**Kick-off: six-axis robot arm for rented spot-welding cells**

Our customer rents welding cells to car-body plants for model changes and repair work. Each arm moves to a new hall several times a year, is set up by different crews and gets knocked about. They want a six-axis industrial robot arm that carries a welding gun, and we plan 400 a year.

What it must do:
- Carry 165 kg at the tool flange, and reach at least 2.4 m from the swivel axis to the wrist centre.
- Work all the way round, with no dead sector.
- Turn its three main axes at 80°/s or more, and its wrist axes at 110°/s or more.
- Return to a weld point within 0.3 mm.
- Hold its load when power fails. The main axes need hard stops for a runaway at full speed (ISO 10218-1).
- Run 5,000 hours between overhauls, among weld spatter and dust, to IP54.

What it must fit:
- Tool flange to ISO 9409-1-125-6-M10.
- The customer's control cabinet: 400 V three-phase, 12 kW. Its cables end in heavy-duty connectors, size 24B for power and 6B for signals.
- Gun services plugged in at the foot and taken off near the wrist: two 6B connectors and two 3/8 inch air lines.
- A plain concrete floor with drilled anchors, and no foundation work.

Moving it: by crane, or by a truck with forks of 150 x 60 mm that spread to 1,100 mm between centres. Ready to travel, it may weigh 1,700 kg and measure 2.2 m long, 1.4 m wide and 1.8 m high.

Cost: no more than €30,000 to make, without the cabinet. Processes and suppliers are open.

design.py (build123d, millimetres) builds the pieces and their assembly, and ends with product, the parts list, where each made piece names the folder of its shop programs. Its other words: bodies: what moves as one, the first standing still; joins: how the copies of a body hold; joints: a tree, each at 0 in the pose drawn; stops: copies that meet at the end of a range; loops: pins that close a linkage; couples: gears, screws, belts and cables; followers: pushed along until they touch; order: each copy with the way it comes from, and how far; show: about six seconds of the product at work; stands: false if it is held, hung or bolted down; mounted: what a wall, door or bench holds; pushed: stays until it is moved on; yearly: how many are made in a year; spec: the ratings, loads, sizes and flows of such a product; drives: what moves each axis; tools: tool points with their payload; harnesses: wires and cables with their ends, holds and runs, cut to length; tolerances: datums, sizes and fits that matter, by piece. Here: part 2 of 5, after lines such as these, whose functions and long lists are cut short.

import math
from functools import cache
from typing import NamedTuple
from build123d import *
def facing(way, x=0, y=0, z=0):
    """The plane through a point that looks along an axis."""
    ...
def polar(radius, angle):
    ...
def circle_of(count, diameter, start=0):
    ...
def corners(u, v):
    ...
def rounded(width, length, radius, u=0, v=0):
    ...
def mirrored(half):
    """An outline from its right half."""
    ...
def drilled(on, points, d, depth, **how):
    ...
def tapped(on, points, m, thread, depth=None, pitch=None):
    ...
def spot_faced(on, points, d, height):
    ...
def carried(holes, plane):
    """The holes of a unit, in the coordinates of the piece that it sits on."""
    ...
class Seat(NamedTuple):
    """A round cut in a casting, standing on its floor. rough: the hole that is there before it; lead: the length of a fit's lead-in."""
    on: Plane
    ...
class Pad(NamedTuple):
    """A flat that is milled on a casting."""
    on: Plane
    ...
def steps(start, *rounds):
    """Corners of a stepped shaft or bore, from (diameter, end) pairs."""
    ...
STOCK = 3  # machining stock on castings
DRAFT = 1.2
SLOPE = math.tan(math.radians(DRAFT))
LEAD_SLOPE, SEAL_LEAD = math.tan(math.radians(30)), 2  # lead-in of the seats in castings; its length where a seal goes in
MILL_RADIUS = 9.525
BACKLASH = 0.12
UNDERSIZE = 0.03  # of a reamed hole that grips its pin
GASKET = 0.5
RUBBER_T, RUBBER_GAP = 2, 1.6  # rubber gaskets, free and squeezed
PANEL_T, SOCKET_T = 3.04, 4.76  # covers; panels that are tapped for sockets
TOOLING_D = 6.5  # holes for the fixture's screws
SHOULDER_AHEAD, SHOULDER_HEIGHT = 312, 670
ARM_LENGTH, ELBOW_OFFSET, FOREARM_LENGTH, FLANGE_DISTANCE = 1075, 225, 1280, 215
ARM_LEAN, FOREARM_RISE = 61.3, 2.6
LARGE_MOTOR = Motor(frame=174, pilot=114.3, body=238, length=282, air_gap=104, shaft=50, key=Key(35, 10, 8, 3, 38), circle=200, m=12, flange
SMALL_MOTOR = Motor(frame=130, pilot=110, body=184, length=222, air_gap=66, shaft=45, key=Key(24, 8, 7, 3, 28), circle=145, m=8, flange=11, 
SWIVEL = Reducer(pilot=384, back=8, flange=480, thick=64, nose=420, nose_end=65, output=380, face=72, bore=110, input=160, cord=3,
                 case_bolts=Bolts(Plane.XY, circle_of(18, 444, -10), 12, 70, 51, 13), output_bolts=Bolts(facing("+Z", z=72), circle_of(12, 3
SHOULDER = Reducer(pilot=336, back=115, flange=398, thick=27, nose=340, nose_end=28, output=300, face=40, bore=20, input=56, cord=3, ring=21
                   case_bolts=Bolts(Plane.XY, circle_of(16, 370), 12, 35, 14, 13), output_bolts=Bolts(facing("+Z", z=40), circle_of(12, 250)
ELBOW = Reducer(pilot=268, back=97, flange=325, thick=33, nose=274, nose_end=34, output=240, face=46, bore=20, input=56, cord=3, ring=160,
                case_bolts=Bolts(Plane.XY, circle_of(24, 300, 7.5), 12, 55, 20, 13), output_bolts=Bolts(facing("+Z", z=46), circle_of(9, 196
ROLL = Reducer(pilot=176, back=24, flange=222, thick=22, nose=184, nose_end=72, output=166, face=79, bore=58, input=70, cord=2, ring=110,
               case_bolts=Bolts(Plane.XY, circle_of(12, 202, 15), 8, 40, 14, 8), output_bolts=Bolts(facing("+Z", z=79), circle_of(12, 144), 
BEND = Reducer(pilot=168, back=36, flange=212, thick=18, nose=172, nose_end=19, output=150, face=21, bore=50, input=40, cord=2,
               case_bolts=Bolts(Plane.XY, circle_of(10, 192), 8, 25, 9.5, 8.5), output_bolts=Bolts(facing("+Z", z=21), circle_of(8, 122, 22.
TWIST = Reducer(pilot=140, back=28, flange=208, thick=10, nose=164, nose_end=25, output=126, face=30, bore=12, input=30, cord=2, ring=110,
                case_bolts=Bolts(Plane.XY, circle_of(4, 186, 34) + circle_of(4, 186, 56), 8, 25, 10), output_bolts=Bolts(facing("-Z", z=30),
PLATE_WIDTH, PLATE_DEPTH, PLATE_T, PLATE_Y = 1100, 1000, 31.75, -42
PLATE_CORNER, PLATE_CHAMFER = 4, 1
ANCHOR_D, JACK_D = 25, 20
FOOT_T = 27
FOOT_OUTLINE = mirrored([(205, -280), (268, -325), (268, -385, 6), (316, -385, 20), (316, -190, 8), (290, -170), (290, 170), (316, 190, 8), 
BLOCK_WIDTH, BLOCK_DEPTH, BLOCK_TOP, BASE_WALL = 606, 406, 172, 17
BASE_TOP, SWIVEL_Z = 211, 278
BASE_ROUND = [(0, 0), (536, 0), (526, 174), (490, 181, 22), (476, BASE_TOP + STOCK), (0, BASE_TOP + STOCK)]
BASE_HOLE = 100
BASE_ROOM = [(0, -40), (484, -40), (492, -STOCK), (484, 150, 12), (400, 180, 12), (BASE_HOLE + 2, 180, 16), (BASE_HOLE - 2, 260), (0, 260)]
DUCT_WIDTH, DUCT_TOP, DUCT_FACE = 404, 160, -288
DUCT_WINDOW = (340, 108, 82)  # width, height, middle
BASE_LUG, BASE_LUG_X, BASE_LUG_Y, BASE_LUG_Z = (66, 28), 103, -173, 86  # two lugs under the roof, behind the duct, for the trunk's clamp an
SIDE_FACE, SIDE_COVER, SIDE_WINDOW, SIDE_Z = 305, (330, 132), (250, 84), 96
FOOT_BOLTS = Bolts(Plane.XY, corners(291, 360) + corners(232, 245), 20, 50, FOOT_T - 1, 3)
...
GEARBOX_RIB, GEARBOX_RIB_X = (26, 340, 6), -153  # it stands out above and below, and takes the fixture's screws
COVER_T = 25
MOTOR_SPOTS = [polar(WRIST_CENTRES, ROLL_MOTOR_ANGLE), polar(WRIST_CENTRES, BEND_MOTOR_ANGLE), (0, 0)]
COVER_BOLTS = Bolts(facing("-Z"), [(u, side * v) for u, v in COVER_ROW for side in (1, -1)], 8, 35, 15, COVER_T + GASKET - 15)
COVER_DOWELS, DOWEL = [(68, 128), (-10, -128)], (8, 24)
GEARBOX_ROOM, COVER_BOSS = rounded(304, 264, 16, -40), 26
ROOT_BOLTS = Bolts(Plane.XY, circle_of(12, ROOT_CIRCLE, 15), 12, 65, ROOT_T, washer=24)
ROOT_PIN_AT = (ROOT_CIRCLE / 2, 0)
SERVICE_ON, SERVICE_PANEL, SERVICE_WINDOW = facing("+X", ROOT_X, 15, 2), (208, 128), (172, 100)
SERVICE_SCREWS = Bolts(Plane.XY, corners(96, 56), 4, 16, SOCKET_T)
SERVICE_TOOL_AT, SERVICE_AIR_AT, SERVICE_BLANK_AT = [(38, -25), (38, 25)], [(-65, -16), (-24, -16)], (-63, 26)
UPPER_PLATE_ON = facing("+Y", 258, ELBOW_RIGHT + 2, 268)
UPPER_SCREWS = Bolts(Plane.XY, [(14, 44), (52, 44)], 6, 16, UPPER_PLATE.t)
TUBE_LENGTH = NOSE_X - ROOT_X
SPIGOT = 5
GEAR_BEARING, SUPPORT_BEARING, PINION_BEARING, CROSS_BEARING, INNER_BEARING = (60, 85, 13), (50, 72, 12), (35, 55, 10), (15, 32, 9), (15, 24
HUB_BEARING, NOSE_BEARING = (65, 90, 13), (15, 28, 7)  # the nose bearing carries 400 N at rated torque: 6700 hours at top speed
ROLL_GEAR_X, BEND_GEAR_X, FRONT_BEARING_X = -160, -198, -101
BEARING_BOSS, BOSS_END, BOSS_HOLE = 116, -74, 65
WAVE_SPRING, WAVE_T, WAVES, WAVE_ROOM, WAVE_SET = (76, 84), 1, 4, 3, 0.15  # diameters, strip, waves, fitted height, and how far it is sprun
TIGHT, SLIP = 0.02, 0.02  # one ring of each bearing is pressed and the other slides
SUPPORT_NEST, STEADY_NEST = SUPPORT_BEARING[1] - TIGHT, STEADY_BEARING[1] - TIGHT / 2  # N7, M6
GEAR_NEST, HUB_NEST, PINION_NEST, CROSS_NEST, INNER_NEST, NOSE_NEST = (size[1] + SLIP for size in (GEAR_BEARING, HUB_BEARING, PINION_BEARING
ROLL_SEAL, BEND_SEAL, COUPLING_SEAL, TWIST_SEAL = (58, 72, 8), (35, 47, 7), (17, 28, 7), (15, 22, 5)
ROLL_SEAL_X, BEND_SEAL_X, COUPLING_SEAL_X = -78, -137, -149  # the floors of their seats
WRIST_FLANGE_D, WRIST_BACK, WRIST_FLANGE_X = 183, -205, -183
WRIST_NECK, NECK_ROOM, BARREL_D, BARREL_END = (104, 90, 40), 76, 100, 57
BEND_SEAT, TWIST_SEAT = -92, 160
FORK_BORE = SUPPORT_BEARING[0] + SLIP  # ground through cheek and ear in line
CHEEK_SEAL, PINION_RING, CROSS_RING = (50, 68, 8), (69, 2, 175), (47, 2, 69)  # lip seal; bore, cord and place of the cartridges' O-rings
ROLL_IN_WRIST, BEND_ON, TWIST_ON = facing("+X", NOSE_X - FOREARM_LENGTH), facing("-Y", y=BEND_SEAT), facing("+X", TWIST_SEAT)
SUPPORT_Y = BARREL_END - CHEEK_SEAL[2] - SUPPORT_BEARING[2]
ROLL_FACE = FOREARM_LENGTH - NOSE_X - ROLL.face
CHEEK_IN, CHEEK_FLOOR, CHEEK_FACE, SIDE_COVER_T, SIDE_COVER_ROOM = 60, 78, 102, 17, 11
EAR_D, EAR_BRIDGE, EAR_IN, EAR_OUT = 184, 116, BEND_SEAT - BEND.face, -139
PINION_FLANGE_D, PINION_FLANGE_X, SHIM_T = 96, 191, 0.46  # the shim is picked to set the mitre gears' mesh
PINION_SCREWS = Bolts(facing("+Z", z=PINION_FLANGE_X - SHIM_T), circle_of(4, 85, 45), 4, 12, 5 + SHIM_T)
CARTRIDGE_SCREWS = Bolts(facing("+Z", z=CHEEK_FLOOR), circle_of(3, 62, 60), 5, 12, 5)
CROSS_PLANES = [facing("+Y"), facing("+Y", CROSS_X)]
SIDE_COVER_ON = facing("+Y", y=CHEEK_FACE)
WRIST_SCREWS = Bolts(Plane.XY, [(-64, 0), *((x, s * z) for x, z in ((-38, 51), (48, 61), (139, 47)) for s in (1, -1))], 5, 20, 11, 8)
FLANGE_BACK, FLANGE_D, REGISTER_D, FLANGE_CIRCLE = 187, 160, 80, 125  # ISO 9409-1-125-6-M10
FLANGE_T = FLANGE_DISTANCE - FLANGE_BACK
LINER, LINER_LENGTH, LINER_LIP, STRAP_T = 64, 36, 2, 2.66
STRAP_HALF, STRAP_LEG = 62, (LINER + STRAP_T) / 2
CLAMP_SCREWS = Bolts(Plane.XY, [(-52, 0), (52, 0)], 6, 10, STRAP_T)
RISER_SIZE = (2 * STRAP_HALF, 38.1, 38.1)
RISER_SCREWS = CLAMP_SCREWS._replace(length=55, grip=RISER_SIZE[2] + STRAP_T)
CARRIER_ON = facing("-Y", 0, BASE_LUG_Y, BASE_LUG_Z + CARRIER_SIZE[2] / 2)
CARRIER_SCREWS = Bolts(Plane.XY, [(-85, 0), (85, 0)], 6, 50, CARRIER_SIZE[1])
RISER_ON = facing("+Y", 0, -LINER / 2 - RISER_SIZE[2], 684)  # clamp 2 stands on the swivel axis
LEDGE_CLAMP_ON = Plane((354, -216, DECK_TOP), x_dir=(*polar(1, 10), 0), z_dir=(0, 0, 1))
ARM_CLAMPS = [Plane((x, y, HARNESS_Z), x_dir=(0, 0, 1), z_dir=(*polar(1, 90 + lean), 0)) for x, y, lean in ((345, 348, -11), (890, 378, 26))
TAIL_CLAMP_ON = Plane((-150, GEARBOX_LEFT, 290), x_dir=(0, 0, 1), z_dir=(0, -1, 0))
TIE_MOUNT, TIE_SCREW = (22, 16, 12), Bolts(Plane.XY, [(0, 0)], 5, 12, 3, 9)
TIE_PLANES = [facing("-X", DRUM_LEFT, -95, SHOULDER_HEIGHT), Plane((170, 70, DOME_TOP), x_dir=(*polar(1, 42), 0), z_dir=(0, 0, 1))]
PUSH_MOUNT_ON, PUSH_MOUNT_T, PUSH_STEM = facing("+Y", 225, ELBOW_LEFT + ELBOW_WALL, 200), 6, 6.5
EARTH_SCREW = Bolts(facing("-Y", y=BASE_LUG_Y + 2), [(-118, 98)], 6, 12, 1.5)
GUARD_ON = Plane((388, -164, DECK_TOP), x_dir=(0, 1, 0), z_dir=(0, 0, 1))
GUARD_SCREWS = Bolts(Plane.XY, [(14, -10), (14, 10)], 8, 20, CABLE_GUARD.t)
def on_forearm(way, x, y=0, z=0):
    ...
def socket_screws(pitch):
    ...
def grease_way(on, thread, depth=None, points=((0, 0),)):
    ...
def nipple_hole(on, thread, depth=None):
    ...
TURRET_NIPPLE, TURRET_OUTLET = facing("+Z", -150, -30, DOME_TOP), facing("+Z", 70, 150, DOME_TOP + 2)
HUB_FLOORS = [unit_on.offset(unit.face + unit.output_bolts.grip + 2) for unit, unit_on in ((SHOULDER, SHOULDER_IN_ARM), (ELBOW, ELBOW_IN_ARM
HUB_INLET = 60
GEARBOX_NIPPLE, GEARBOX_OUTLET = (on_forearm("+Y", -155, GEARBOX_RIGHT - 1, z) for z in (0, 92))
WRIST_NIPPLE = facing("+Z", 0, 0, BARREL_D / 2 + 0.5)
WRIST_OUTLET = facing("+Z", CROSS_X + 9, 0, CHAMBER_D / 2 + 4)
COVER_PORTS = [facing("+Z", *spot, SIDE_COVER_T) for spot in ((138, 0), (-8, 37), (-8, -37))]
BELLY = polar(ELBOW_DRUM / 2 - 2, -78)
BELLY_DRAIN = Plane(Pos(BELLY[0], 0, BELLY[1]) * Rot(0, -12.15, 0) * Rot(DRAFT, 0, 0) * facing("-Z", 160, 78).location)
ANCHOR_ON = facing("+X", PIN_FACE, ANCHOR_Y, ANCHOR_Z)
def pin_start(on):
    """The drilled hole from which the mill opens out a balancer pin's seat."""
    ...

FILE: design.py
def pin_seats(on):
    start = pin_start(on)[0].d
    return [Seat(on, PIN_BOSS + 8, start, STOCK, "boss for the balancer"), Seat(on.offset(-PIN_SHANK - 2), PIN_D, start, PIN_SHANK + 2, "pin seat", True)]


PLATE_HOLES = [*drilled(facing("+Z", 0, PLATE_Y, PLATE_T), corners(503, 384) + corners(428, 458), ANCHOR_D, PLATE_T + 9),
               *drilled(facing("+Z", 0, PLATE_Y, PLATE_T), corners(503, 458), JACK_D, PLATE_T + 8),
               *tapped(facing("+Z", z=PLATE_T), FOOT_BOLTS.points, FOOT_BOLTS.m, PLATE_T + 6)]
BRACKET_HOLES = [*BRACKET_BOLTS.clear(), *tapped(facing("+Z", z=BRACKET_T), [(EYE_AT, 0)], EYE_M, BRACKET_T + 6)]

BASE_CUTS = [Pad(facing("-Z"), 640, 780, STOCK, "foot"),
             Seat(facing("+Z", z=BASE_TOP), 490, BASE_HOLE - 4, STOCK, "top face"),
             Seat(facing("+Z", z=SWIVEL_Z - SWIVEL.face), SWIVEL.output, BASE_HOLE - 4, 5, "reducer register", True),
             Pad(facing("-Y", 0, DUCT_FACE, DUCT_TOP / 2), DUCT_WIDTH + 4, DUCT_TOP + 8, 7, "face for the connector box"),
             Pad(facing("+Z", SILL_X, DUCT_FACE, SILL_TOP), SILL_WIDTH, 114, BASE_TOP - SILL_TOP, "between the horns")]
BASE_TOOLING = drilled(facing("+Z", z=BASE_TOP + STOCK), circle_of(4, 230, 45), TOOLING_D, 40)
BRACKET_THREADS = [h for on in BRACKET_PLANES for h in tapped(on, BRACKET_BOLTS.points, BRACKET_BOLTS.m, FOOT_T + 5)]
LUG_HOLES = [*carried(CARRIER_SCREWS.threads(), CARRIER_ON), *spot_faced(EARTH_SCREW.on, EARTH_SCREW.points, 30, 3), *EARTH_SCREW.threads()]
BASE_HOLES = [*FOOT_BOLTS.clear(), *carried(SWIVEL.output_bolts.clear(), SWIVEL_ON), *BOX_BOLTS.threads(), *LUG_HOLES,
              *BRACKET_THREADS, *(h for on in SIDE_PLANES for h in carried(SIDE_SCREWS.threads(), on))]

BOX_MIDDLE = (BOX_FACE + DUCT_FACE) / 2
PIVOT_START = drilled(PIVOT_ON.offset(6), [(0, 0)], 25, NOTCH_T + 16)
BOX_CUTS = [Pad(facing("-Y", 0, BOX_FACE, 105), 536, 210, STOCK, "panel face"), Pad(facing("+Y", 0, DUCT_FACE, 105), 420, 210, 2 * STOCK, "back face"),
            Pad(facing("+Z", 0, BOX_MIDDLE, BOX_TOP), BOX_ROOF, 156, 6, "roof"), Pad(facing("+Z", 0, BOX_MIDDLE, NOTCH_FLOOR), 2 * NOTCH_HALF, 170, BOX_TOP - NOTCH_FLOOR, "notch"),
            Seat(PIVOT_ON.offset(-NOTCH_T - 2), PIVOT_D, PIVOT_START[0].d, NOTCH_T + 2, "pin seat", True)]
BOX_HOLES = [*BOX_BOLTS.clear(), *spot_faced(BOX_PLUGS.on, BOX_PLUGS.points, 10, BOX_PLUGS.sink), *BOX_PLUGS.threads(),
             *carried(PANEL_SCREWS.threads(), PANEL_ON), *carried(BRIDGE_SCREWS.threads(), BRIDGE_ON), *tapped(facing("+Z", z=BOX_TOP), [GLAND_AT], GLAND_M, 18, pitch=1.5)]

DOG_ON, CAM_ON = facing("+Z", *polar(DOG_R, DOG_ANGLE), DOG_ROOT), facing("+Z", z=SWIVEL_Z)
DOG_SOCKET = Seat(facing("-Z", *DOG_ON.origin).offset(-DOG_SHANK), DOG_D, DOG_D - 8, DOG_SHANK, "socket for the dog", True)
TURRET_CUTS = [Seat(SWIVEL_ON, SWIVEL.flange + 24, GEAR_ROOM_D, STOCK, "reducer face"),
               Seat(SWIVEL_ON.offset(-SWIVEL.back - 2), SWIVEL.pilot, GEAR_ROOM_D, SWIVEL.back + 2, "swivel reducer register", True),
               Seat(facing("-Z", z=GEAR_ROOM_TOP + TUBE_SEAL[2]), TUBE_SEAL[1], TURRET_HOLE, TUBE_SEAL[2], "seal seat", True, SEAL_LEAD),
               Seat(facing("-Z", z=STACK_SHOULDER + 2), STACK_SEAT, TURRET_HOLE - 2, STACK_SHOULDER - STACK_FOOT + 3, "stack seat", True, 0), DOG_SOCKET,
               Seat(facing("+Z", *SWIVEL_MOTOR_ON.origin), 246, 100, 13, "motor face"),
               Seat(facing("+Z", *SWIVEL_MOTOR_ON.origin).offset(-20), LARGE_MOTOR.pilot, 104, 20, "motor register", True),
               Pad(facing("+Z", 356, -200, DECK_TOP), 150, 200, 8, "ledge"),
               Seat(SHOULDER_ON, SHOULDER.flange + 1, SHOULDER.pilot - 10, STOCK, "drum face"),
               Seat(SHOULDER_ON.offset(-DRUM_RING - 2), SHOULDER.pilot, SHOULDER.pilot - 10, DRUM_RING + 2, "shoulder reducer register", True), *pin_seats(ANCHOR_ON)]
TURRET_TOOLING = drilled(SWIVEL_ON.offset(STOCK), [polar(270, -a) for a in (-15, 10, 50, 76, 140, 165, 190, 212)], TOOLING_D, 36)
SWIVEL_MOTOR_THREADS = carried(LARGE_MOTOR.bolts.threads(), SWIVEL_MOTOR_ON)
TURRET_HOLES = [*carried(SWIVEL.case_bolts.threads(), SWIVEL_ON), *SWIVEL_MOTOR_THREADS, *carried(SHOULDER.case_bolts.threads(), SHOULDER_ON),
                *tapped(SHOULDER_ON.offset(-1), DRUM_THREADS, 12, 18), *carried(DOG_BOLTS.clear(), DOG_ON), *tapped(SWIVEL_ON, CAM_ROW, CAM_BOLTS.m, 31),
                *carried(RISER_SCREWS.threads(), RISER_ON), *carried(CLAMP_SCREWS.threads(), LEDGE_CLAMP_ON), *carried(GUARD_SCREWS.threads(), GUARD_ON),
                *(h for on in (BUMPER_ON, REAR_BUMPER_ON) for h in tapped(on, [(0, 0)], BUMPER_M, 18)),
                *(h for on in (TURRET_NIPPLE, TURRET_OUTLET) for h in nipple_hole(on, 12, 42)),
                *spot_faced(TIE_PLANES[1], [(0, 0)], 29, 4), *(h for on in TIE_PLANES for h in carried(TIE_SCREW.threads(), on))]

ARM_CUTS = [Seat(facing("-Y", y=HUB_IN), HUB_D + 6, SHOULDER.output - 8, STOCK, "shoulder hub face"),
            Seat(facing("-Y", y=DRUM_RIGHT + SHOULDER.face), SHOULDER.output, SHOULDER.output - REGISTER_LAND, 10, "shoulder register", True),
            Seat(facing("-Y", ARM_LENGTH, TOP_IN), TOP_D + 8, ELBOW.output - 8, STOCK, "elbow hub face"),
            Seat(facing("-Y", ARM_LENGTH, ELBOW_SEAT + ELBOW.face), ELBOW.output, ELBOW.output - REGISTER_LAND, 10, "elbow register", True),
            Pad(ARM_COVER_ON, ARM_COVER[0] + 16, ARM_COVER[1] + 16, STOCK, "cover face"), *pin_seats(CRANK_ON)]
ARM_INLETS = [h for on in HUB_FLOORS for h in grease_way(on, 30, points=[(0, HUB_INLET), (0, -HUB_INLET)])]  # the second of each pair is for the fixture, and is plugged
ARM_HOLES = [*carried(SHOULDER.output_bolts.clear(), SHOULDER_IN_ARM), *carried(ELBOW.output_bolts.clear(), ELBOW_IN_ARM), *carried(ARM_COVER_SCREWS.threads(), ARM_COVER_ON),
             *(h for on in ARM_CLAMPS for h in carried(CLAMP_SCREWS.threads(), on)), *HUB_PLUGS.threads(), *TOP_PLUG.threads(), *ARM_INLETS]

GEARBOX_ON = on_forearm("+X", GEARBOX_FACE)
FRONT_FLOOR, HUB_FLOOR = FRONT_BEARING_X + GEAR_BEARING[2], GEARBOX_FLOOR + HUB_BEARING[2] + 1
ELBOW_CUTS = [Seat(ELBOW_ON, ELBOW_DRUM + 2, ELBOW.pilot - 10, 2 * STOCK, "drum face"),
              Seat(ELBOW_ON.offset(-48), ELBOW.pilot, ELBOW.pilot - 10, 48, "elbow reducer register", True),
              Pad(facing("+Y", 312, ELBOW_RIGHT + 2, 272), 136, 160, STOCK, "pad for the upper plate"),
              Pad(facing("+X", ROOT_X, 10, 145), 330, 500, 8, "front face"),
              Seat(on_forearm("+X", ROOT_X - SPIGOT - 2), ROOT_PILOT, 140, SPIGOT + 2, "forearm register", True),
              Pad(on_forearm("-X", GEARBOX_FACE, (GEARBOX_LEFT + GEARBOX_RIGHT) / 2), 360, 316, 8, "gearbox face"),
              Seat(on_forearm("-X", HUB_FLOOR), HUB_NEST, 78, HUB_FLOOR - GEARBOX_FLOOR, "bearing seat", True),
              Seat(on_forearm("-X", FRONT_FLOOR), GEAR_NEST, BOSS_HOLE - 2, FRONT_FLOOR - HUB_FLOOR, "bearing seat", True),
              Seat(on_forearm("-X", ROLL_SEAL_X), ROLL_SEAL[1], BOSS_HOLE - 2, ROLL_SEAL_X - FRONT_FLOOR, "seal seat", True, SEAL_LEAD)]
ELBOW_TOOLING = drilled(on_forearm("+X", GEARBOX_RIB_X + 14), [(-185, 157), (-95, 159), (0, 160), (100, 159), (-185, -157), (-120, -158)], TOOLING_D, 32)
ELBOW_HOLES = [*carried(ELBOW.case_bolts.threads(), ELBOW_ON), *carried(ROOT_BOLTS.threads(), on_forearm("+X", ROOT_X)), *carried(SERVICE_SCREWS.threads(), SERVICE_ON),
               *carried(COVER_BOLTS.threads(), GEARBOX_ON), *carried(drilled(facing("-Z"), [(u, -v) for u, v in COVER_DOWELS], DOWEL[0] - UNDERSIZE, 17, reamed=True), GEARBOX_ON),
               *drilled(on_forearm("+X", ROOT_X), [ROOT_PIN_AT], DOWEL[0] - UNDERSIZE, 17, reamed=True), *carried(UPPER_SCREWS.threads(), UPPER_PLATE_ON), *carried(CLAMP_SCREWS.threads(), TAIL_CLAMP_ON),
               *carried(drilled(facing("-Z", z=-ELBOW_WALL), [(0, 0)], PUSH_STEM, ELBOW_WALL + 4), PUSH_MOUNT_ON), *nipple_hole(GEARBOX_NIPPLE, 18), *nipple_hole(GEARBOX_OUTLET, 18),
               *(h for on in (OPEN_BUMPER_ON, FOLD_BUMPER_ON) for h in tapped(on, [(0, 0)], BUMPER_M, 18)), *grease_way(BELLY_DRAIN, 14)]

COVER_BACK = -GASKET - COVER_T
COVER_CUTS = [Seat(facing("+Z", z=BEND_GEAR_X - GEARBOX_FACE - WAVE_ROOM), GEAR_NEST, 70, GEAR_BEARING[2] + WAVE_ROOM - GASKET, "bearing seat", True),
              *(Seat(facing("+Z", *spot, COVER_BACK - 0.5), SMALL_MOTOR.pilot, 102, COVER_T + 0.5, "motor register", True, 0) for spot in MOTOR_SPOTS[:2]),
              Seat(facing("-Z", z=COVER_BACK + 5), SMALL_MOTOR.pilot, 72, 5, "motor register", True),
              *(Seat(facing("-Z", *spot, COVER_BACK + 3), SMALL_MOTOR.pilot, 102, 3, "mouth for the motor", True) for spot in MOTOR_SPOTS[:2])]
COVER_CUTS[:0] = [Pad(facing(way, (GEARBOX_LEFT + GEARBOX_RIGHT) / 2, 0, z), 360, 310, STOCK, "face") for way, z in (("+Z", -GASKET), ("-Z", COVER_BACK))]
COVER_HOLES = [*COVER_BOLTS.clear(), *drilled(facing("+Z", z=-GASKET), COVER_DOWELS, DOWEL[0], 17, reamed=True),
               *(h for spot in MOTOR_SPOTS for h in carried(SMALL_MOTOR.bolts.threads(), facing("+Z", *spot, COVER_BACK)))]

NOSE_ON = facing("+Z", z=TUBE_LENGTH)
FOREARM_HOLES = [*carried(ROLL.case_bolts.threads(), NOSE_ON), *ROOT_BOLTS.clear(), *drilled(facing("-Z"), [ROOT_PIN_AT], DOWEL[0], 17, reamed=True)]

# The bend axis runs in its reducer and in the support bearing. In the body and in the fork, the two seats on it are ground in one set-up, coaxial within 0.02.
BEND_REGISTER = Seat(BEND_ON.offset(-BEND.back - 1), BEND.pilot, 158, BEND.back + 1, "coaxial reducer register", True)
SUPPORT_SEAT = Seat(facing("-Y", y=SUPPORT_Y + SUPPORT_BEARING[2]), SUPPORT_NEST, 62, SUPPORT_BEARING[2] + 24, "coaxial bearing seat", True, SEAL_LEAD)
EAR_START = drilled(facing("-Y", y=EAR_OUT - 4), [(0, 0)], 25, 44)
EAR_SEAT = Seat(facing("-Y", y=EAR_IN + 5), FORK_BORE, EAR_START[0].d, EAR_IN + 5 - EAR_OUT, "coaxial centring seat", True)
WRIST_CUTS = [Seat(facing("-X", WRIST_BACK), WRIST_FLANGE_D + 6, 62, STOCK, "flange face"), Seat(facing("-X", -ROLL_FACE), ROLL.output, 62, 4, "roll register", True),
              Seat(facing("-X", SHIM_T - PINION_FLANGE_X), PINION_FLANGE_D + 2, 62, ROLL_FACE - PINION_FLANGE_X + SHIM_T, "cartridge shoulder"),
              Seat(facing("-X", -154), 72, 64, PINION_FLANGE_X - SHIM_T - 154, "cartridge seat", True, SEAL_LEAD),
              Seat(BEND_ON, 232, 158, STOCK, "drum face"), BEND_REGISTER, SUPPORT_SEAT,
              Seat(facing("+Y", y=BARREL_END), BARREL_D + 4, 60, STOCK, "barrel face"),
              Seat(facing("+Y", y=BARREL_END - CHEEK_SEAL[2] - 1), CHEEK_SEAL[1], 62, CHEEK_SEAL[2] + 1, "seal seat", True)]
WRIST_BOLTS = ROLL.output_bolts._replace(on=ROLL_IN_WRIST.offset(ROLL.face))
WRIST_HOLES = [*carried(BEND.case_bolts.threads(), BEND_ON), *carried(PINION_SCREWS.threads(), facing("-X")), *grease_way(WRIST_NIPPLE, 18)]
WRIST_TOOLING = drilled(BEND_ON.offset(STOCK), [BEND.case_bolts.points[k] for k in (0, 2, 3, 7, 8)], TOOLING_D, 54)

EAR_FACE = Pad(facing("+Y", -4, EAR_IN), 222, 200, 4, "inside of the ear")
HOUSING_CUTS = [Pad(TWIST_ON, 210, 210, STOCK, "head face"), Seat(TWIST_ON.offset(-TWIST.back - 1), TWIST.pilot, 132, TWIST.back + 1, "flange reducer register", True),
                Pad(facing("+Y", 42, CHEEK_FACE), 260, 166, STOCK, "cover face"), Pad(facing("-Y", y=EAR_OUT), 226, 216, 4, "outside of the ear"),
                *(seat for on, name in zip(CROSS_PLANES, ("coaxial cartridge seat", "cartridge seat"))
                  for seat in (Seat(on.offset(CHEEK_FLOOR), 78, 42, STOCK, "cartridge shoulder"), Seat(on.offset(18), FORK_BORE, 43, CHEEK_FLOOR - 18, name, True, SEAL_LEAD))), EAR_SEAT]
HOUSING_HOLES = [*carried(TWIST.case_bolts.threads(), TWIST_ON), *carried(BEND.output_bolts.clear(), BEND_ON), *carried(WRIST_SCREWS.threads(), SIDE_COVER_ON),
                 *(h for on in CROSS_PLANES for h in carried(CARTRIDGE_SCREWS.threads(), on)), *grease_way(WRIST_OUTLET, 13)]
SIDE_COVER_CUTS = [Pad(facing("-Z", 42, 0, GASKET), 260, 166, STOCK, "joint face")]
SIDE_COVER_HOLES = WRIST_SCREWS.clear() + [h for on in COVER_PORTS for h in grease_way(on, 8)]
FLANGE_TOP = facing("+Z", z=FLANGE_T)
FLANGE_HOLES = [*tapped(FLANGE_TOP, circle_of(6, FLANGE_CIRCLE), 10, 15), *drilled(FLANGE_TOP, circle_of(2, FLANGE_CIRCLE, 90), 10, 15, reamed=True),
                *tapped(facing("+Z", z=20), circle_of(2, 63), 6, 8), *drilled(FLANGE_TOP, [(51, 0)], 4, 4),
                *carried(TWIST.output_bolts.threads(), facing("+Z", z=TWIST_SEAT - FLANGE_BACK))]


# ---------------------------------------------------------------- features

def outline(points, on=Plane.XY):
    """A sketch through (u, v) corners; a third number rounds that corner."""
    with BuildSketch(on) as sketch:
        Polygon(*[p[:2] for p in points], align=None)
        for u, v, *radius in points:
            if radius:
                fillet(sketch.vertices().sort_by_distance((u, v, 0))[0], radius[0])
    return sketch.sketch


def disc(d, on=Plane.XY):
    with BuildSketch(on) as sketch:
        Circle(d / 2)
    return sketch.sketch


def turn(profile, on=Plane.XY, mode=Mode.ADD):
    """Revolves (diameter, z) corners about the normal of a plane."""
    half = outline([(d / 2, *rest) for d, *rest in profile], Plane(on.origin, x_dir=on.x_dir, z_dir=-on.y_dir))
    revolve(half, Axis(on.origin, on.z_dir), mode=mode)


def rod(d, start, end, on=Plane.XY, mode=Mode.ADD):
    extrude(disc(d, on.offset(start)), end - start, dir=on.z_dir, mode=mode)


def prism(points, start, end, on=Plane.XY, mode=Mode.ADD):
    extrude(outline(points, on.offset(start)), end - start, dir=on.z_dir, mode=mode)


def drafted(sketch, up, down=0, edge=0):
    """A cast body drawn from a sketch on the parting, to one side or both, with its far edges rounded."""
    face = sketch.face()
    with BuildPart() as body:
        for side, amount in ((face, up), (-face, down)):
            if amount:
                extrude(side, amount, taper=DRAFT)
        if edge:
            ends = body.faces().filter_by(Plane(face)).sort_by(Axis((0, 0, 0), face.normal_at()))
            fillet([e for end, amount in ((ends[-1], up), (ends[0], down)) if amount for e in end.edges()], edge)
    return body.part


def drill(holes):
    """Cuts drilled holes; a thread stands at its major diameter."""
    cutters = []
    for h in holes:
        shoulder = h.depth - (0 if h.flat else 0.3 * h.d)
        mouth = [(h.tap, 0), (h.tap, h.tap_depth), (h.d, h.tap_depth)] if h.tap else [(h.d, 0)]
        cutters.append(Plane(h.at, z_dir=h.along).location * cutter((*mouth, (h.d, shoulder), (0, h.depth), (0, 0))))
    add(cutters, mode=Mode.SUBTRACT)


@cache
def cutter(profile):
    with BuildPart() as tool:
        turn(profile)
    return tool.part.solid()


def machine(cuts):
    """Cuts the milled seats and pads of a casting."""
    for cut in cuts:
        if isinstance(cut, Seat):
            top = cut.height + 0.5
            mouth = [(cut.d, cut.height - cut.lead), (cut.d + 2 * (cut.lead + 0.5) * LEAD_SLOPE, top)] if cut.fit and cut.lead else [(cut.d, top)]
            turn([(0, 0), (cut.d, 0), *mouth, (0, top)], cut.on, Mode.SUBTRACT)
        else:
            prism(rounded(cut.width, cut.length, MILL_RADIUS), 0, cut.height + 0.5, cut.on, Mode.SUBTRACT)


def lathe(piece):
    turn(piece.profile())
    for d, start, end in piece.grooves:
        beside = max(D for (D, a), (_, b) in zip(piece.outside, piece.outside[1:]) if a < end and b > start) + 0.01
        turn([(d, start), (beside, start), (beside, end), (d, end)], mode=Mode.SUBTRACT)


def gap_flank(teeth, count=None, play=BACKLASH):
    """(radius, angle) of four points on the flank of a gap, from the root to just past the tip."""
    count = count or teeth.count
    pitch = teeth.module * count / 2
    base, root, tip = pitch * math.cos(math.radians(20)), pitch - 1.25 * teeth.module, pitch + 1.1 * teeth.module
    roll = lambda r: math.sqrt((r / base) ** 2 - 1) - math.acos(base / r)
    half = lambda r: math.degrees(math.pi / 2 / count + play / 2 / pitch + roll(r) - roll(pitch))
    low = max(base, root + 0.3 * teeth.module)
    return [(root, 0.6 * half(low)), *((r, half(r)) for r in (low, (low + tip) / 2, tip))]


def gap(flank, on=Plane.XY):
    left, right = [polar(r, a) for r, a in flank], [polar(r, -a) for r, a in flank]
    with BuildSketch(on) as sketch:
        with BuildLine():
            Polyline(right[1], right[0], left[0], left[1])
            ThreePointArc(*left[1:])
            Polyline(left[3], (left[3][0] + 1, 0), right[3])
            ThreePointArc(*right[1:])
        make_face()
    return sketch.sketch


def hob(teeth, start):
    one = gap(gap_flank(teeth), Plane.XY.offset(start)).face()
    extrude([one.rotate(Axis.Z, 360 * k / teeth.count) for k in range(teeth.count)], teeth.width, dir=(0, 0, 1), mode=Mode.SUBTRACT)


def spline_socket(teeth):
    """The broached outline that takes a splined end with a sliding fit."""
    flank = gap_flank(teeth, play=-0.04)[1:]
    return [polar(r, 360 * k / teeth.count + a) for k in range(teeth.count) for r, a in [*((r, -a) for r, a in flank[::-1]), *flank]]


def keyway_depth(key):
    return key.shaft / 2 + key.proud + 0.3


def keyway(key, start, end):
    prism([(0, -key.width / 2), (keyway_depth(key), -key.width / 2), (keyway_depth(key), key.width / 2), (0, key.width / 2)], start, end, mode=Mode.SUBTRACT)


def key_on(key, z):
    """The floor of a key's seat, on +X of its shaft."""
    return Plane((key.shaft / 2 + key.proud - key.height, 0, z), x_dir=(0, 0, 1), z_dir=(1, 0, 0))


def key_shape(key, on, mode=Mode.ADD):
    with BuildSketch(on) as slot:
        if key.square and mode is Mode.ADD:
            Rectangle(key.length, key.width)
        else:
            SlotOverall(key.seat, key.width)
    extrude(slot.sketch, key.height, mode=mode)


def fold(strip):
    """A bent strip whose first leg lies on z = 0."""
    line = [Vector(x, z + strip.t / 2) for x, z in strip.line]
    legs = [(b - a).normalized() for a, b in zip(line, line[1:])]
    sides = {1: [], -1: []}
    for point, come, go in zip(line, legs[:1] + legs, legs + legs[-1:]):
        bend = round(come.cross(go).Z)
        across = (Vector(-come.Y, come.X) + Vector(-go.Y, go.X)) * (strip.t / (2 if bend else 4))
        for side, edge in sides.items():
            corner = point + across * side
            edge.append((corner.X, corner.Y, *([strip.radius if bend == side else strip.radius + strip.t] if bend else [])))
    prism(sides[-1] + sides[1][::-1], -strip.width / 2, strip.width / 2, Plane.XZ)


def octagon(half, corner):
    return mirrored([(half - corner, -half), (half, corner - half), (half, half - corner), (half - corner, half)])


def ridge(low, high, half, both=False):
    """Keeps a slab whose top (and bottom) falls away from x = 0 by the draft."""
    rise = half * SLOPE
    prism(mirrored([(0, low - rise * both), (half, low), (half, high), (0, high + rise)]), -600, 600, Plane.XZ, Mode.INTERSECT)


# ---------------------------------------------------------------- floor plate, base, pockets

def floor_blank():
    with BuildPart() as blank:
        prism(rounded(PLATE_WIDTH, PLATE_DEPTH, PLATE_CORNER, 0, PLATE_Y), 0, PLATE_T)
    return blank.part


def make_floor_plate():
    with BuildPart() as plate:
        add(floor_blank())
        chamfer(plate.faces().filter_by(Plane.XY).edges(), PLATE_CHAMFER)
        drill(PLATE_HOLES)
    return plate.part

def base_skin():
    parting = Plane.XY.offset(-STOCK)
    with BuildPart() as skin:
        add(drafted(outline(FOOT_OUTLINE, parting), FOOT_T + STOCK))
        add(drafted(outline(rounded(BLOCK_WIDTH, BLOCK_DEPTH, 18), parting), BLOCK_TOP + STOCK, edge=8))
        add(drafted(outline(rounded(DUCT_WIDTH, 140, 14, 0, DUCT_FACE + 63.5), parting), DUCT_TOP + STOCK, edge=6))
        turn(BASE_ROUND)
        for x, side in zip(HORN_FACES, (-1, 1)):
            add(drafted(outline(rounded(HORN_WIDTH + 4, HORN_DEPTH, 5, x + side * (HORN_WIDTH / 2 - 2), HORN_Y), Plane.XY.offset(DUCT_TOP - 10)), HORN_TOP - DUCT_TOP + 10))
        add(drafted(outline(rounded(SILL_WIDTH + 20, HORN_DEPTH - 2, 5, SILL_X, HORN_Y), Plane.XY.offset(DUCT_TOP - 10)), SILL_TOP + STOCK - DUCT_TOP + 10))
        for on in SIDE_PLANES:
            prism(rounded(*SIDE_COVER, 8), -12, 0, on)
    return skin.part


def base_room():
    with BuildPart() as room:
        add(drafted(outline(rounded(BLOCK_WIDTH - 2 * BASE_WALL, BLOCK_DEPTH - 2 * BASE_WALL, 24), Plane.XY.offset(-STOCK)), BLOCK_TOP - BASE_WALL + STOCK, 36, edge=10))
        turn(BASE_ROOM)
        prism(rounded(*DUCT_WINDOW[:2], 14, 0, DUCT_WINDOW[2]), 100, 10 - DUCT_FACE, Plane.XZ)
        for on in SIDE_PLANES:
            prism(rounded(*SIDE_WINDOW, 20), -40, 5, on)
        for x in (BASE_LUG_X, -BASE_LUG_X):
            prism(rounded(*BASE_LUG, 4, x, BASE_LUG_Y + BASE_LUG[1] / 2), BASE_LUG_Z, BASE_TOP, mode=Mode.SUBTRACT)
        prism(rounded(SILL_WIDTH + 20, HORN_DEPTH + 16, 8, SILL_X, HORN_Y), SILL_UNDER, BASE_TOP, mode=Mode.SUBTRACT)
    return room.part


def casting(skin, room, cuts, holes):
    with BuildPart() as piece:
        add(skin)
        add(room, mode=Mode.SUBTRACT)
        machine(cuts)
        drill(holes)
    return piece.part


def make_base():
    return casting(base_skin(), base_room(), BASE_CUTS, BASE_HOLES + BASE_TOOLING)


def make_base_cover():
    with BuildPart() as cover:
        prism(rounded(*SIDE_COVER, 8), 0, PANEL_T)
        drill(SIDE_SCREWS.clear())
    return cover.part


def rubber_gasket(outside, opening, screws):
    with BuildPart() as gasket:
        prism(outside, 0, RUBBER_T)
        extrude(opening, RUBBER_T, dir=(0, 0, 1), mode=Mode.SUBTRACT)
        drill(screws.clear())
    return gasket.part


def make_base_cover_gasket():
    return rubber_gasket(rounded(*SIDE_COVER, 8), outline(rounded(*SIDE_WINDOW, 20)), SIDE_SCREWS)


def make_pocket_bracket():
    with BuildPart() as bracket:
        Box(BRACKET_LENGTH, BRACKET_WIDTH, BRACKET_T, align=(Align.MIN, Align.CENTER, Align.MIN))
        drill(BRACKET_HOLES)
    return bracket.part


def make_pocket():
    with BuildPart() as pocket:
        with BuildSketch(Plane.XZ):
            RectangleRounded(POCKET_WIDTH, POCKET_HEIGHT, POCKET_R)
            RectangleRounded(POCKET_WIDTH - 2 * POCKET_WALL, POCKET_HEIGHT - 2 * POCKET_WALL, POCKET_R - POCKET_WALL, mode=Mode.SUBTRACT)
        extrude(amount=BRACKET_WIDTH / 2, both=True)
    return pocket.part


# ---------------------------------------------------------------- connector box and swivel stop

def box_skin():
    top, side, floor = BOX_TOP + 5, NOTCH_HALF - 5, NOTCH_FLOOR + 5
    front = mirrored([(BOX_HALF + 1, BOX_BOTTOM - 1, 8), (BOX_HALF + 1, top, 8), (side, top, 5), (side, floor, 4)])
    with BuildPart() as skin:
        add(drafted(outline(front, PANEL_ON.offset(STOCK)), 0, DUCT_FACE - BOX_FACE + 2 * STOCK))
        prism(BOX_PLAN, 0, 220, mode=Mode.INTERSECT)
    return skin.part


def box_room():
    with BuildPart() as room:
        prism(BOX_MOUTH, BOX_FACE - DUCT_FACE + BOX_BACK_T, 8, PANEL_ON)
        prism(mirrored([(270, -430), (270, -353), (196, DUCT_FACE - 7)]), 0, 220, mode=Mode.INTERSECT)
        for x, z in PANEL_SCREWS.points:
            turn([(0, -30), (BOX_BOSS, -30, 8), (BOX_BOSS, STOCK), (0, STOCK)], facing("-Y", x, BOX_FACE, z), Mode.SUBTRACT)
        prism(rounded(*DUCT_WINDOW[:2], 14, 0, DUCT_WINDOW[2]), -DUCT_FACE - 8, 20 - DUCT_FACE, Plane.XZ)
    return room.part


def make_connector_box():
    return casting(box_skin(), box_room(), BOX_CUTS, BOX_HOLES)


def socket_plane(at, turned=0):
    return Plane((*at, SOCKET_T), x_dir=(*polar(1, turned), 0), z_dir=(0, 0, 1))


BASE_SOCKETS = [(socket_plane(POWER_AT), HOUSING_24B), *((socket_plane(at), HOUSING_6B) for at in (SIGNAL_AT, *TOOL_AT))]
SERVICE_SOCKETS = [(socket_plane(at, turned), HOUSING_6B) for at, turned in zip(SERVICE_TOOL_AT, (90, -90))]
BATTERY_ON = socket_plane(BATTERY_AT)


def socket_threads(sockets):
    return [h for on, pitch in sockets for h in carried(socket_screws(pitch).threads(), on)]


BASE_PANEL_THREADS = socket_threads(BASE_SOCKETS) + carried(CASE_SCREWS.threads() + LID_SCREWS.threads(), BATTERY_ON)


def panel_openings(sockets, unions):
    for on, pitch in sockets:
        prism(rounded(35, pitch - 18, 3), -SOCKET_T, 0, on, Mode.SUBTRACT)
    drill(drilled(facing("+Z", z=SOCKET_T), unions, AIR_THREAD + 0.5, SOCKET_T, flat=True))


def make_base_panel():
    with BuildPart() as panel:
        prism(PANEL_OUTLINE, 0, SOCKET_T)
        panel_openings(BASE_SOCKETS, AIR_AT)
        prism(rounded(BATTERY_CASE + 1, BATTERY_CASE + 1, 12), -SOCKET_T, 0, BATTERY_ON, Mode.SUBTRACT)
        drill(PANEL_SCREWS.clear() + BASE_PANEL_THREADS)
    return panel.part


def make_base_panel_gasket():
    with BuildSketch() as mouth:
        add(outline(BOX_MOUTH))
        with Locations(*PANEL_SCREWS.points):
            Circle(BOX_BOSS / 2, mode=Mode.SUBTRACT)
    return rubber_gasket(PANEL_OUTLINE, mouth.sketch, PANEL_SCREWS)


def make_stop_pivot_pin():
    with BuildPart() as pin:
        lathe(STOP_PIN)
    return pin.part


def make_stop_hub():
    with BuildPart() as hub:
        lathe(STOP_HUB)
    return hub.part


def tongue_flank(side, aim):
    """One flank, from the hub to the tip: its rear facet meets the dog, and its front facet lies flat on the horn."""
    corner = Vector(TONGUE_LENGTH, side * TONGUE_HEAD / 2)
    neck, tip = corner - Vector(polar(18, side * 19)), corner + Vector(1, math.tan(math.radians(90 - aim))) * (TONGUE_REACH - TONGUE_LENGTH)
    return [(TONGUE_ROOT[0], side * TONGUE_ROOT[1]), (neck.X - 6, neck.Y, 10), (neck.X, neck.Y, 10), (corner.X, corner.Y), (tip.X, tip.Y, 3)]


def hub_plate(points, t):
    with BuildPart() as plate:
        with BuildSketch():
            add(outline(points))
            Circle(STOP_HUB.outside[0][0] / 2, mode=Mode.SUBTRACT)
        extrude(amount=t)
    return plate.part


def make_stop_tongue():
    return hub_plate(tongue_flank(-1, STOP_ENDS[1]) + tongue_flank(1, STOP_ENDS[0])[::-1], TONGUE_T)


def make_stop_rib():
    (x0, y0), (x1, y1) = TONGUE_ROOT, RIB_END
    return hub_plate([(x0, -y0), (x1, -y1, 6), (x1, y1, 6), (x0, y0)], RIB_T)


SWITCH_ON = facing("+Z", SWITCH_X, 0, BRIDGE_RISE)
BRIDGE_HOLES = BRIDGE_SCREWS.clear() + carried(SWITCH_SCREWS.clear(), SWITCH_ON)


def make_stop_bridge():
    with BuildPart() as bridge:
        fold(STOP_BRIDGE)
        drill(BRIDGE_HOLES)
    return bridge.part


DOG_HOLES = DOG_BOLTS.threads()


def make_stop_dog():
    with BuildPart() as dog:
        lathe(STOP_DOG)
        drill(DOG_HOLES)
    return dog.part


def make_zone_cam():
    with BuildPart() as cam:
        with BuildSketch():
            Circle(CAM_OUTER)
            Circle(CAM_INNER, mode=Mode.SUBTRACT)
            Polygon((0, 0), polar(400, -90 - CAM_HALF_ANGLE), polar(400, -90 + CAM_HALF_ANGLE), align=None, mode=Mode.INTERSECT)
        extrude(amount=-CAM_T)
        drill(CAM_BOLTS.clear())
    return cam.part


# ---------------------------------------------------------------- turret

def turret_skin():
    bottom = SWIVEL_Z - STOCK
    with BuildPart() as skirt:
        turn(solid_of(steps(bottom, (SWIVEL.flange + 20, SWIVEL_Z), (SKIRT_D, SKIRT_TOP + 10))))
        ridge(bottom, SKIRT_TOP, SKIRT_D / 2 + 1)
    with BuildPart() as collar:
        turn([(0, SWIVEL_Z), (COLLAR_D + 36, SWIVEL_Z), (COLLAR_D + 36, COLLAR_TOP - 14), (COLLAR_D - 18, COLLAR_TOP + 7), (0, COLLAR_TOP + 7)])
        ridge(bottom, COLLAR_TOP, SKIRT_D / 2)
    with BuildPart() as boss:
        prism(DOG_BOSS, SWIVEL_Z, DECK_TOP)
        ridge(*DOG_BOSS_SPAN, 81, both=True)
    with BuildPart() as dome:
        rod(DOME_D, SWIVEL_Z, DOME_TOP + 12)
        prism(MOTOR_PAD, SWIVEL_Z, DOME_TOP + 12)
        ridge(bottom, DOME_TOP + 2, DOME_D / 2 + 1)
    with BuildPart() as neck:
        turn([(0, 340), (DOME_D - 2, 340), (DOME_D - 2, 402, 26), (DOME_D + 70, DECK_TOP - DECK_T + 4), (0, DECK_TOP - DECK_T + 4)])
        prism([(0, NECK_BACK), (-212, NECK_BACK - 78), (-212, -300), (260, -300), (260, NECK_BACK - 32)], 330, DECK_TOP, mode=Mode.INTERSECT)
    with BuildPart() as deck:
        prism(DECK_OUTLINE, DECK_TOP - 50, DECK_TOP + 20)
        ridge(DECK_TOP - DECK_T, DECK_TOP + 2, 417, both=True)
    drum = facing("+X", 0, -SHOULDER_AHEAD, SHOULDER_HEIGHT)
    right = DRUM_RIGHT + STOCK
    with BuildPart() as skin:
        add([skirt.part, collar.part, boss.part, dome.part, neck.part, deck.part])
        add(drafted(outline(DECK_RIB, Plane.YZ.offset(DECK_RIB_SPAN[0])), DECK_RIB_SPAN[1] - DECK_RIB_SPAN[0]))
        add(drafted(outline(ANCHOR_WEB, Plane.YZ.offset(ANCHOR_WEB_X)), ANCHOR_WEB_T))
        prism(ANCHOR_FOOT, SKIRT_TOP - 10, SKIRT_TOP + 25)
        add(drafted(disc(PIN_BOSS + 6, ANCHOR_ON.offset(ANCHOR_WEB_X - PIN_FACE)), PIN_FACE + STOCK - ANCHOR_WEB_X))
        prism(rounded(RISER_SIZE[0] + 6, RISER_SIZE[1] + 6, 4), -20, 0, RISER_ON)
        add(drafted(outline(BACKBONE, Plane.YZ), DRUM_RIGHT - 3, -DRUM_LEFT - 3, edge=8))
        turn([(0, DRUM_LEFT), (DRUM_D + 2 * DRUM_LEFT * SLOPE, DRUM_LEFT, 5), (DRUM_D, 0), (DRUM_D - 2 * right * SLOPE, DRUM_RIGHT - 1, 3),
              (SHOULDER.flange, DRUM_RIGHT - 1), (SHOULDER.flange - 1, right), (0, right)], drum)
        prism(rounded(BUMPER_BLOCK, BUMPER_BLOCK, 3), -150, 0, BUMPER_ON)
        add(drafted(outline(REAR_LUG, REAR_LUG_ON), BUMPER_X + BUMPER_D / 2 + 1, 3))
        prism([(-50, -20), (14, -17, 3), (14, 17, 3), (-50, 20)], -6, 0, DRUM_MARK_ON)
    return skin.part


def turret_room():
    drum = facing("+X", 0, -SHOULDER_AHEAD, SHOULDER_HEIGHT)
    ring, bore = DRUM_RIGHT - DRUM_RING, SHOULDER.pilot - 2 * STOCK
    with BuildPart() as hollow:
        turn([(0, 320), (GEAR_ROOM_D - 8, 320), (GEAR_ROOM_D - 8, 416, 10), (0, 416)])
        prism([(0, NECK_BACK - NECK_WALL), (-200, NECK_BACK - 95), (-200, -300), (200, -300), (200, NECK_BACK - 46)], 300, DECK_TOP, mode=Mode.INTERSECT)
    with BuildPart() as room:
        turn([(0, SWIVEL_Z - 10), (GEAR_ROOM_D, SWIVEL_Z - 10), (GEAR_ROOM_D, GEAR_ROOM_TOP, 4), *steps(GEAR_ROOM_TOP, (TURRET_HOLE, STACK_SHOULDER), (STACK_D + 4, DOME_TOP + 14)), (0, DOME_TOP + 14)])
        turn(solid_of(steps(SWIVEL_Z - DOG_ROOT - 10, (DOG_D + 6, 0), (DOG_SOCKET.rough + 2, DOG_SHANK - 0.5))), DOG_ON)
        rod(LARGE_MOTOR.pilot - 8, -14, DOME_TOP - GEAR_ROOM_TOP + 5, SWIVEL_MOTOR_ON)
        add(hollow.part)
        prism(BACKBONE_ROOM, DRUM_LEFT + 25, DRUM_RIGHT - 25, Plane.YZ)
        turn([(0, DRUM_LEFT - 50), (DRUM_ROOM - 6, DRUM_LEFT - 50), (DRUM_ROOM, DRUM_LEFT + 1), (DRUM_ROOM, ring, 10), (bore, ring), (bore, DRUM_RIGHT), (bore - 6, DRUM_RIGHT + 50), (0, DRUM_RIGHT + 50)], drum)
    return room.part


def make_turret():
    return casting(turret_skin(), turret_room(), TURRET_CUTS, TURRET_HOLES + TURRET_TOOLING + pin_start(ANCHOR_ON))


def make_cable_tube():
    with BuildPart() as tube:
        lathe(CABLE_TUBE)
    return tube.part


def make_cable_stack():
    with BuildPart() as stack:
        lathe(CABLE_STACK)
    return stack.part


PIN_END = facing("+Z", z=BALANCER_PIN.outside[-1][1])
PIN_HOLES = tapped(PIN_END, [(0, 0)], 8, 20)


def make_balancer_pin():
    with BuildPart() as pin:
        lathe(BALANCER_PIN)
        drill(PIN_HOLES)
    return pin.part


def teeth_start(blank, teeth):
    """Where teeth begin on a turned blank: they end with the round that has their tip diameter."""
    return max(z for d, z in blank.outside if abs(d - teeth.tip) < TIGHT) - teeth.width


def gear(blank, *rims, key=None, holes=()):
    with BuildPart() as piece:
        lathe(blank)
        for teeth in rims:
            hob(teeth, teeth_start(blank, teeth))
        if key:
            keyway(key, *(z for d, z in blank.inside if d == key.shaft))
        if holes:
            drill(holes)
    return piece.part


def make_centre_gear():
    return gear(CENTRE_GEAR, CENTRE_TEETH, holes=CENTRE_SCREWS.clear())


def make_swivel_pinion():
    return gear(SWIVEL_PINION, SWIVEL_TEETH, key=LARGE_MOTOR.key)


def make_zero_mark():
    width, _, top = MARK_SIZE
    with BuildPart() as mark:
        Box(*MARK_SIZE, align=(Align.CENTER, Align.CENTER, Align.MIN))
        prism([(0, top - MARK_LINE), (MARK_LINE, top), (-MARK_LINE, top)], -width, width, Plane.YZ, Mode.SUBTRACT)
    return mark.part


def witness_blank():
    with BuildPart() as blank:
        prism(rounded(*WITNESS_SIZE[:2], 1), 0, WITNESS_SIZE[2])
    return blank.part


def make_witness_plate():
    length, _, top = WITNESS_SIZE
    with BuildPart() as plate:
        add(witness_blank())
        prism(corners(length, WITNESS_LINE / 2), top - WITNESS_LINE, top, mode=Mode.SUBTRACT)
    return plate.part


# ---------------------------------------------------------------- lower arm

BLOCK_ON = Plane((0, 0, 0), x_dir=(math.sin(math.radians(ARM_LEAN)), 0, math.cos(math.radians(ARM_LEAN))), z_dir=(0, 1, 0))


def arm_side():
    """The arm seen along its axes: one half of it, from hub to hub by tangents, long blends and the waist."""
    def tangent(radius, reach):
        return polar(radius, math.degrees(math.atan2(WAIST / 2, reach) + math.acos(radius / math.hypot(WAIST / 2, reach))))

    low, high = HUB_D / 2 - 1, TOP_D / 2 - 1
    (x0, z0), (x1, z1) = tangent(low, WAIST_FROM), tangent(high, ARM_LENGTH - WAIST_TO)
    with BuildSketch(Plane.XZ) as side:
        with BuildLine():
            RadiusArc((0, low), (x0, z0), low)
            FilletPolyline((x0, z0), (WAIST_FROM, WAIST / 2), (WAIST_TO, WAIST / 2), (ARM_LENGTH - x1, z1), radius=900)
            RadiusArc((ARM_LENGTH - x1, z1), (ARM_LENGTH, high), high)
            Polyline((ARM_LENGTH, high), (ARM_LENGTH, 0), (0, 0), (0, low))
        make_face()
    return side.sketch


def arm_skin():
    with BuildPart() as half:
        extrude(arm_side(), 400, dir=(0, 1, 0))
        for edge, far, lean in ((ARM_INSIDE, -50, SLOPE), (ARM_OUTSIDE, 450, -SLOPE)):
            extrude(outline([*edge, (edge[-1][0], far), (edge[0][0], far)]), 220, dir=(0, lean, 1), mode=Mode.SUBTRACT)
        flanks = [e for f in half.faces() if abs(f.normal_at().Y) > 0.5 for e in f.edges()]
        fillet([e for e in flanks if flanks.count(e) == 1 and e.center().Z > WAIST / 2 - 1], ARM_EDGE)
    with BuildPart() as skin:
        add(half.part)
        mirror(about=Plane.XY)
        prism([(ARM_STEP - 14, 150), (1300, 150), (1300, TOP_IN + 4), (ARM_STEP, TOP_IN + 4, 8)], -200, 200, mode=Mode.SUBTRACT)
        turn([(0, HUB_IN - STOCK), (HUB_D, HUB_IN - STOCK), (HUB_D, HUB_OUT, 4), (0, HUB_OUT)], facing("+Y"))
        turn([(0, TOP_IN - STOCK), (TOP_D, TOP_IN - STOCK), (TOP_D, TOP_OUT + 2, 14), (0, TOP_OUT + 2)], facing("+Y", ARM_LENGTH))
        prism([(TOP_SLOPE, TOP_OUT + 4), (1260, TOP_OUT - 42), (1260, 400), (TOP_SLOPE, 400)], -200, 200, mode=Mode.SUBTRACT)
        prism(rounded(ARM_COVER[0] + 4, ARM_COVER[1] + 4, 12), -22, STOCK, ARM_COVER_ON)
        for on in ARM_CLAMPS:
            prism(rounded(2 * STRAP_HALF + 6, LINER_LENGTH + 8, 5), -32, 0, on)
        prism(rounded(BLOCK_T, BLOCK_HIGH - BLOCK_LOW, 5, BLOCK_BEHIND + BLOCK_T / 2, (BLOCK_HIGH + BLOCK_LOW) / 2), *BLOCK_SPAN, BLOCK_ON)
        rod(PIN_BOSS, -PIN_SHANK - 14, STOCK, CRANK_ON)
        prism(rounded(42, MARK_SIZE[1] + 6, 3, 10), -20, 0, ARM_MARK_ON)
        prism(corners(18, 18), 0, 2, facing("+X", ARM_LENGTH + TOP_D / 2 - WITNESS_FLAT, TOP_IN), Mode.SUBTRACT)
        prism(STRIKER, -STRIKER_SPAN[1], -STRIKER_SPAN[0], Plane.XZ)
        rod(28, -14, 0, Plane(TOP_PLUG.on * Pos(*TOP_PLUG.points[0])))
    return skin.part


def arm_room():
    with BuildPart() as box:
        prism(ARM_ROOM, -200, 200)
        prism([*((x, -z, *r) for x, z, *r in ARM_ROOM_SIDE), *ARM_ROOM_SIDE[::-1]], -400, 0, Plane.XZ, Mode.INTERSECT)
        for x, d in ((0, HUB_D), (ARM_LENGTH, TOP_ROOM + 2 * ARM_WALL)):
            rod(d, 0, 400, facing("+Y", x), Mode.SUBTRACT)
    with BuildPart() as room:
        add(box.part)
        for x in ARM_WINDOWS:
            prism(rounded(*ARM_WINDOW, 30), -50, 8, facing("+Y", x, ARM_PAD_Y, HARNESS_Z))
        for floor, d, depth in zip(HUB_FLOORS, (HUB_ROOM, TOP_ROOM), (140, 112)):
            turn([(0, 0), (d - 8, 0, 12), (d, depth), (0, depth)], floor)
        for unit, on in ((SHOULDER, SHOULDER_IN_ARM), (ELBOW, ELBOW_IN_ARM)):
            turn(solid_of(steps(-16, (unit.output - 2 * STOCK, -STOCK), (unit.output - REGISTER_LAND, 3))), on.offset(unit.face))
        prism(rounded(*HUB_WINDOW), 130, 215, Plane.YZ)
        rod(PIN_BOSS, HUB_FLOORS[0].origin.Y - PIN_FACE, STOCK, CRANK_ON, Mode.SUBTRACT)
    return room.part


def make_lower_arm():
    return casting(arm_skin(), arm_room(), ARM_CUTS, ARM_HOLES + pin_start(CRANK_ON))


def arm_cover(holes):
    with BuildPart() as cover:
        prism(rounded(*ARM_COVER, 10), 0, PANEL_T)
        for x in COVER_NOTCHES:
            prism(rounded(*COVER_NOTCH, 30, x - ARM_PAD_X, -HARNESS_Z), 0, PANEL_T, mode=Mode.SUBTRACT)
        drill(holes)
    return cover.part


def make_arm_cover():
    return arm_cover(ARM_COVER_SCREWS.clear())

# ---------------------------------------------------------------- elbow housing, forearm and the wrist's drive

def elbow_skin():
    front = ROOT_X + 2 * STOCK
    lug_x, lug_z, lug_length, lug_height, lug_reach = ELBOW_LUG
    with BuildPart() as cheek:
        add(drafted(outline([(0, 0), BELLY, (front, ELBOW_CHIN), (front, ELBOW_LEDGE), (0, ELBOW_LEDGE - 4)], Plane.XZ), 0, ELBOW_CHEEK, edge=6))
        prism([(295, ELBOW_CHEEK + 1), (front, ELBOW_RIGHT - 6), (front + 5, ELBOW_CHEEK + 1)], -200, 60, mode=Mode.SUBTRACT)  # clears the folded arm
    with BuildPart() as skin:
        add(drafted(outline([(GEARBOX_FRONT - 20, 60), (0, 0), BELLY, (front, ELBOW_CHIN), (front, ELBOW_TOP), (GEARBOX_FRONT - 20, ELBOW_TOP)], Plane.XZ), -ELBOW_LEFT, ELBOW_RIGHT, edge=8))
        add(cheek.part)
        add(drafted(disc(ELBOW_DRUM, Plane.XZ), 3 - ELBOW_LEFT, ELBOW_SEAT + STOCK))
        add(drafted(outline(rounded(GEARBOX_FRONT - GEARBOX_FACE + 2 * STOCK, 2 * GEARBOX_HALF + 4, 14, (GEARBOX_FRONT + GEARBOX_FACE) / 2 - STOCK, ELBOW_OFFSET), Plane.XZ), -GEARBOX_LEFT, GEARBOX_RIGHT, edge=8))
        add(drafted(outline(rounded(*GEARBOX_RIB, GEARBOX_RIB_X, ELBOW_OFFSET), Plane.XZ), -GEARBOX_LEFT - 10, GEARBOX_RIGHT - 10))
        add(drafted(outline(rounded(lug_length + 8, lug_height + 8, 10, lug_x, lug_z), Plane.XZ), 0, lug_reach, edge=3))
        add(drafted(outline(rounded(108, 134, 8, 304, 268), Plane.XZ), 0, ELBOW_RIGHT + 2 + STOCK))
        turn([(0, -64), (190, -64), (ROOT_D, -48, 6), (ROOT_D, STOCK), (0, STOCK)], on_forearm("+X", ROOT_X))
        add(drafted(outline(rounded(*ROOT_BOSS), Plane.XZ), *ROOT_BOSS_SPAN))
        prism(rounded(*FOLD_LUG), -42, 0, FOLD_BUMPER_ON)
    return skin.part


def gear_room(on=Plane.XY):
    with BuildSketch(on) as room:
        add(outline(GEARBOX_ROOM))
        with Locations(*COVER_BOLTS.points, *COVER_DOWELS):
            Circle(COVER_BOSS / 2, mode=Mode.SUBTRACT)
    return room.sketch
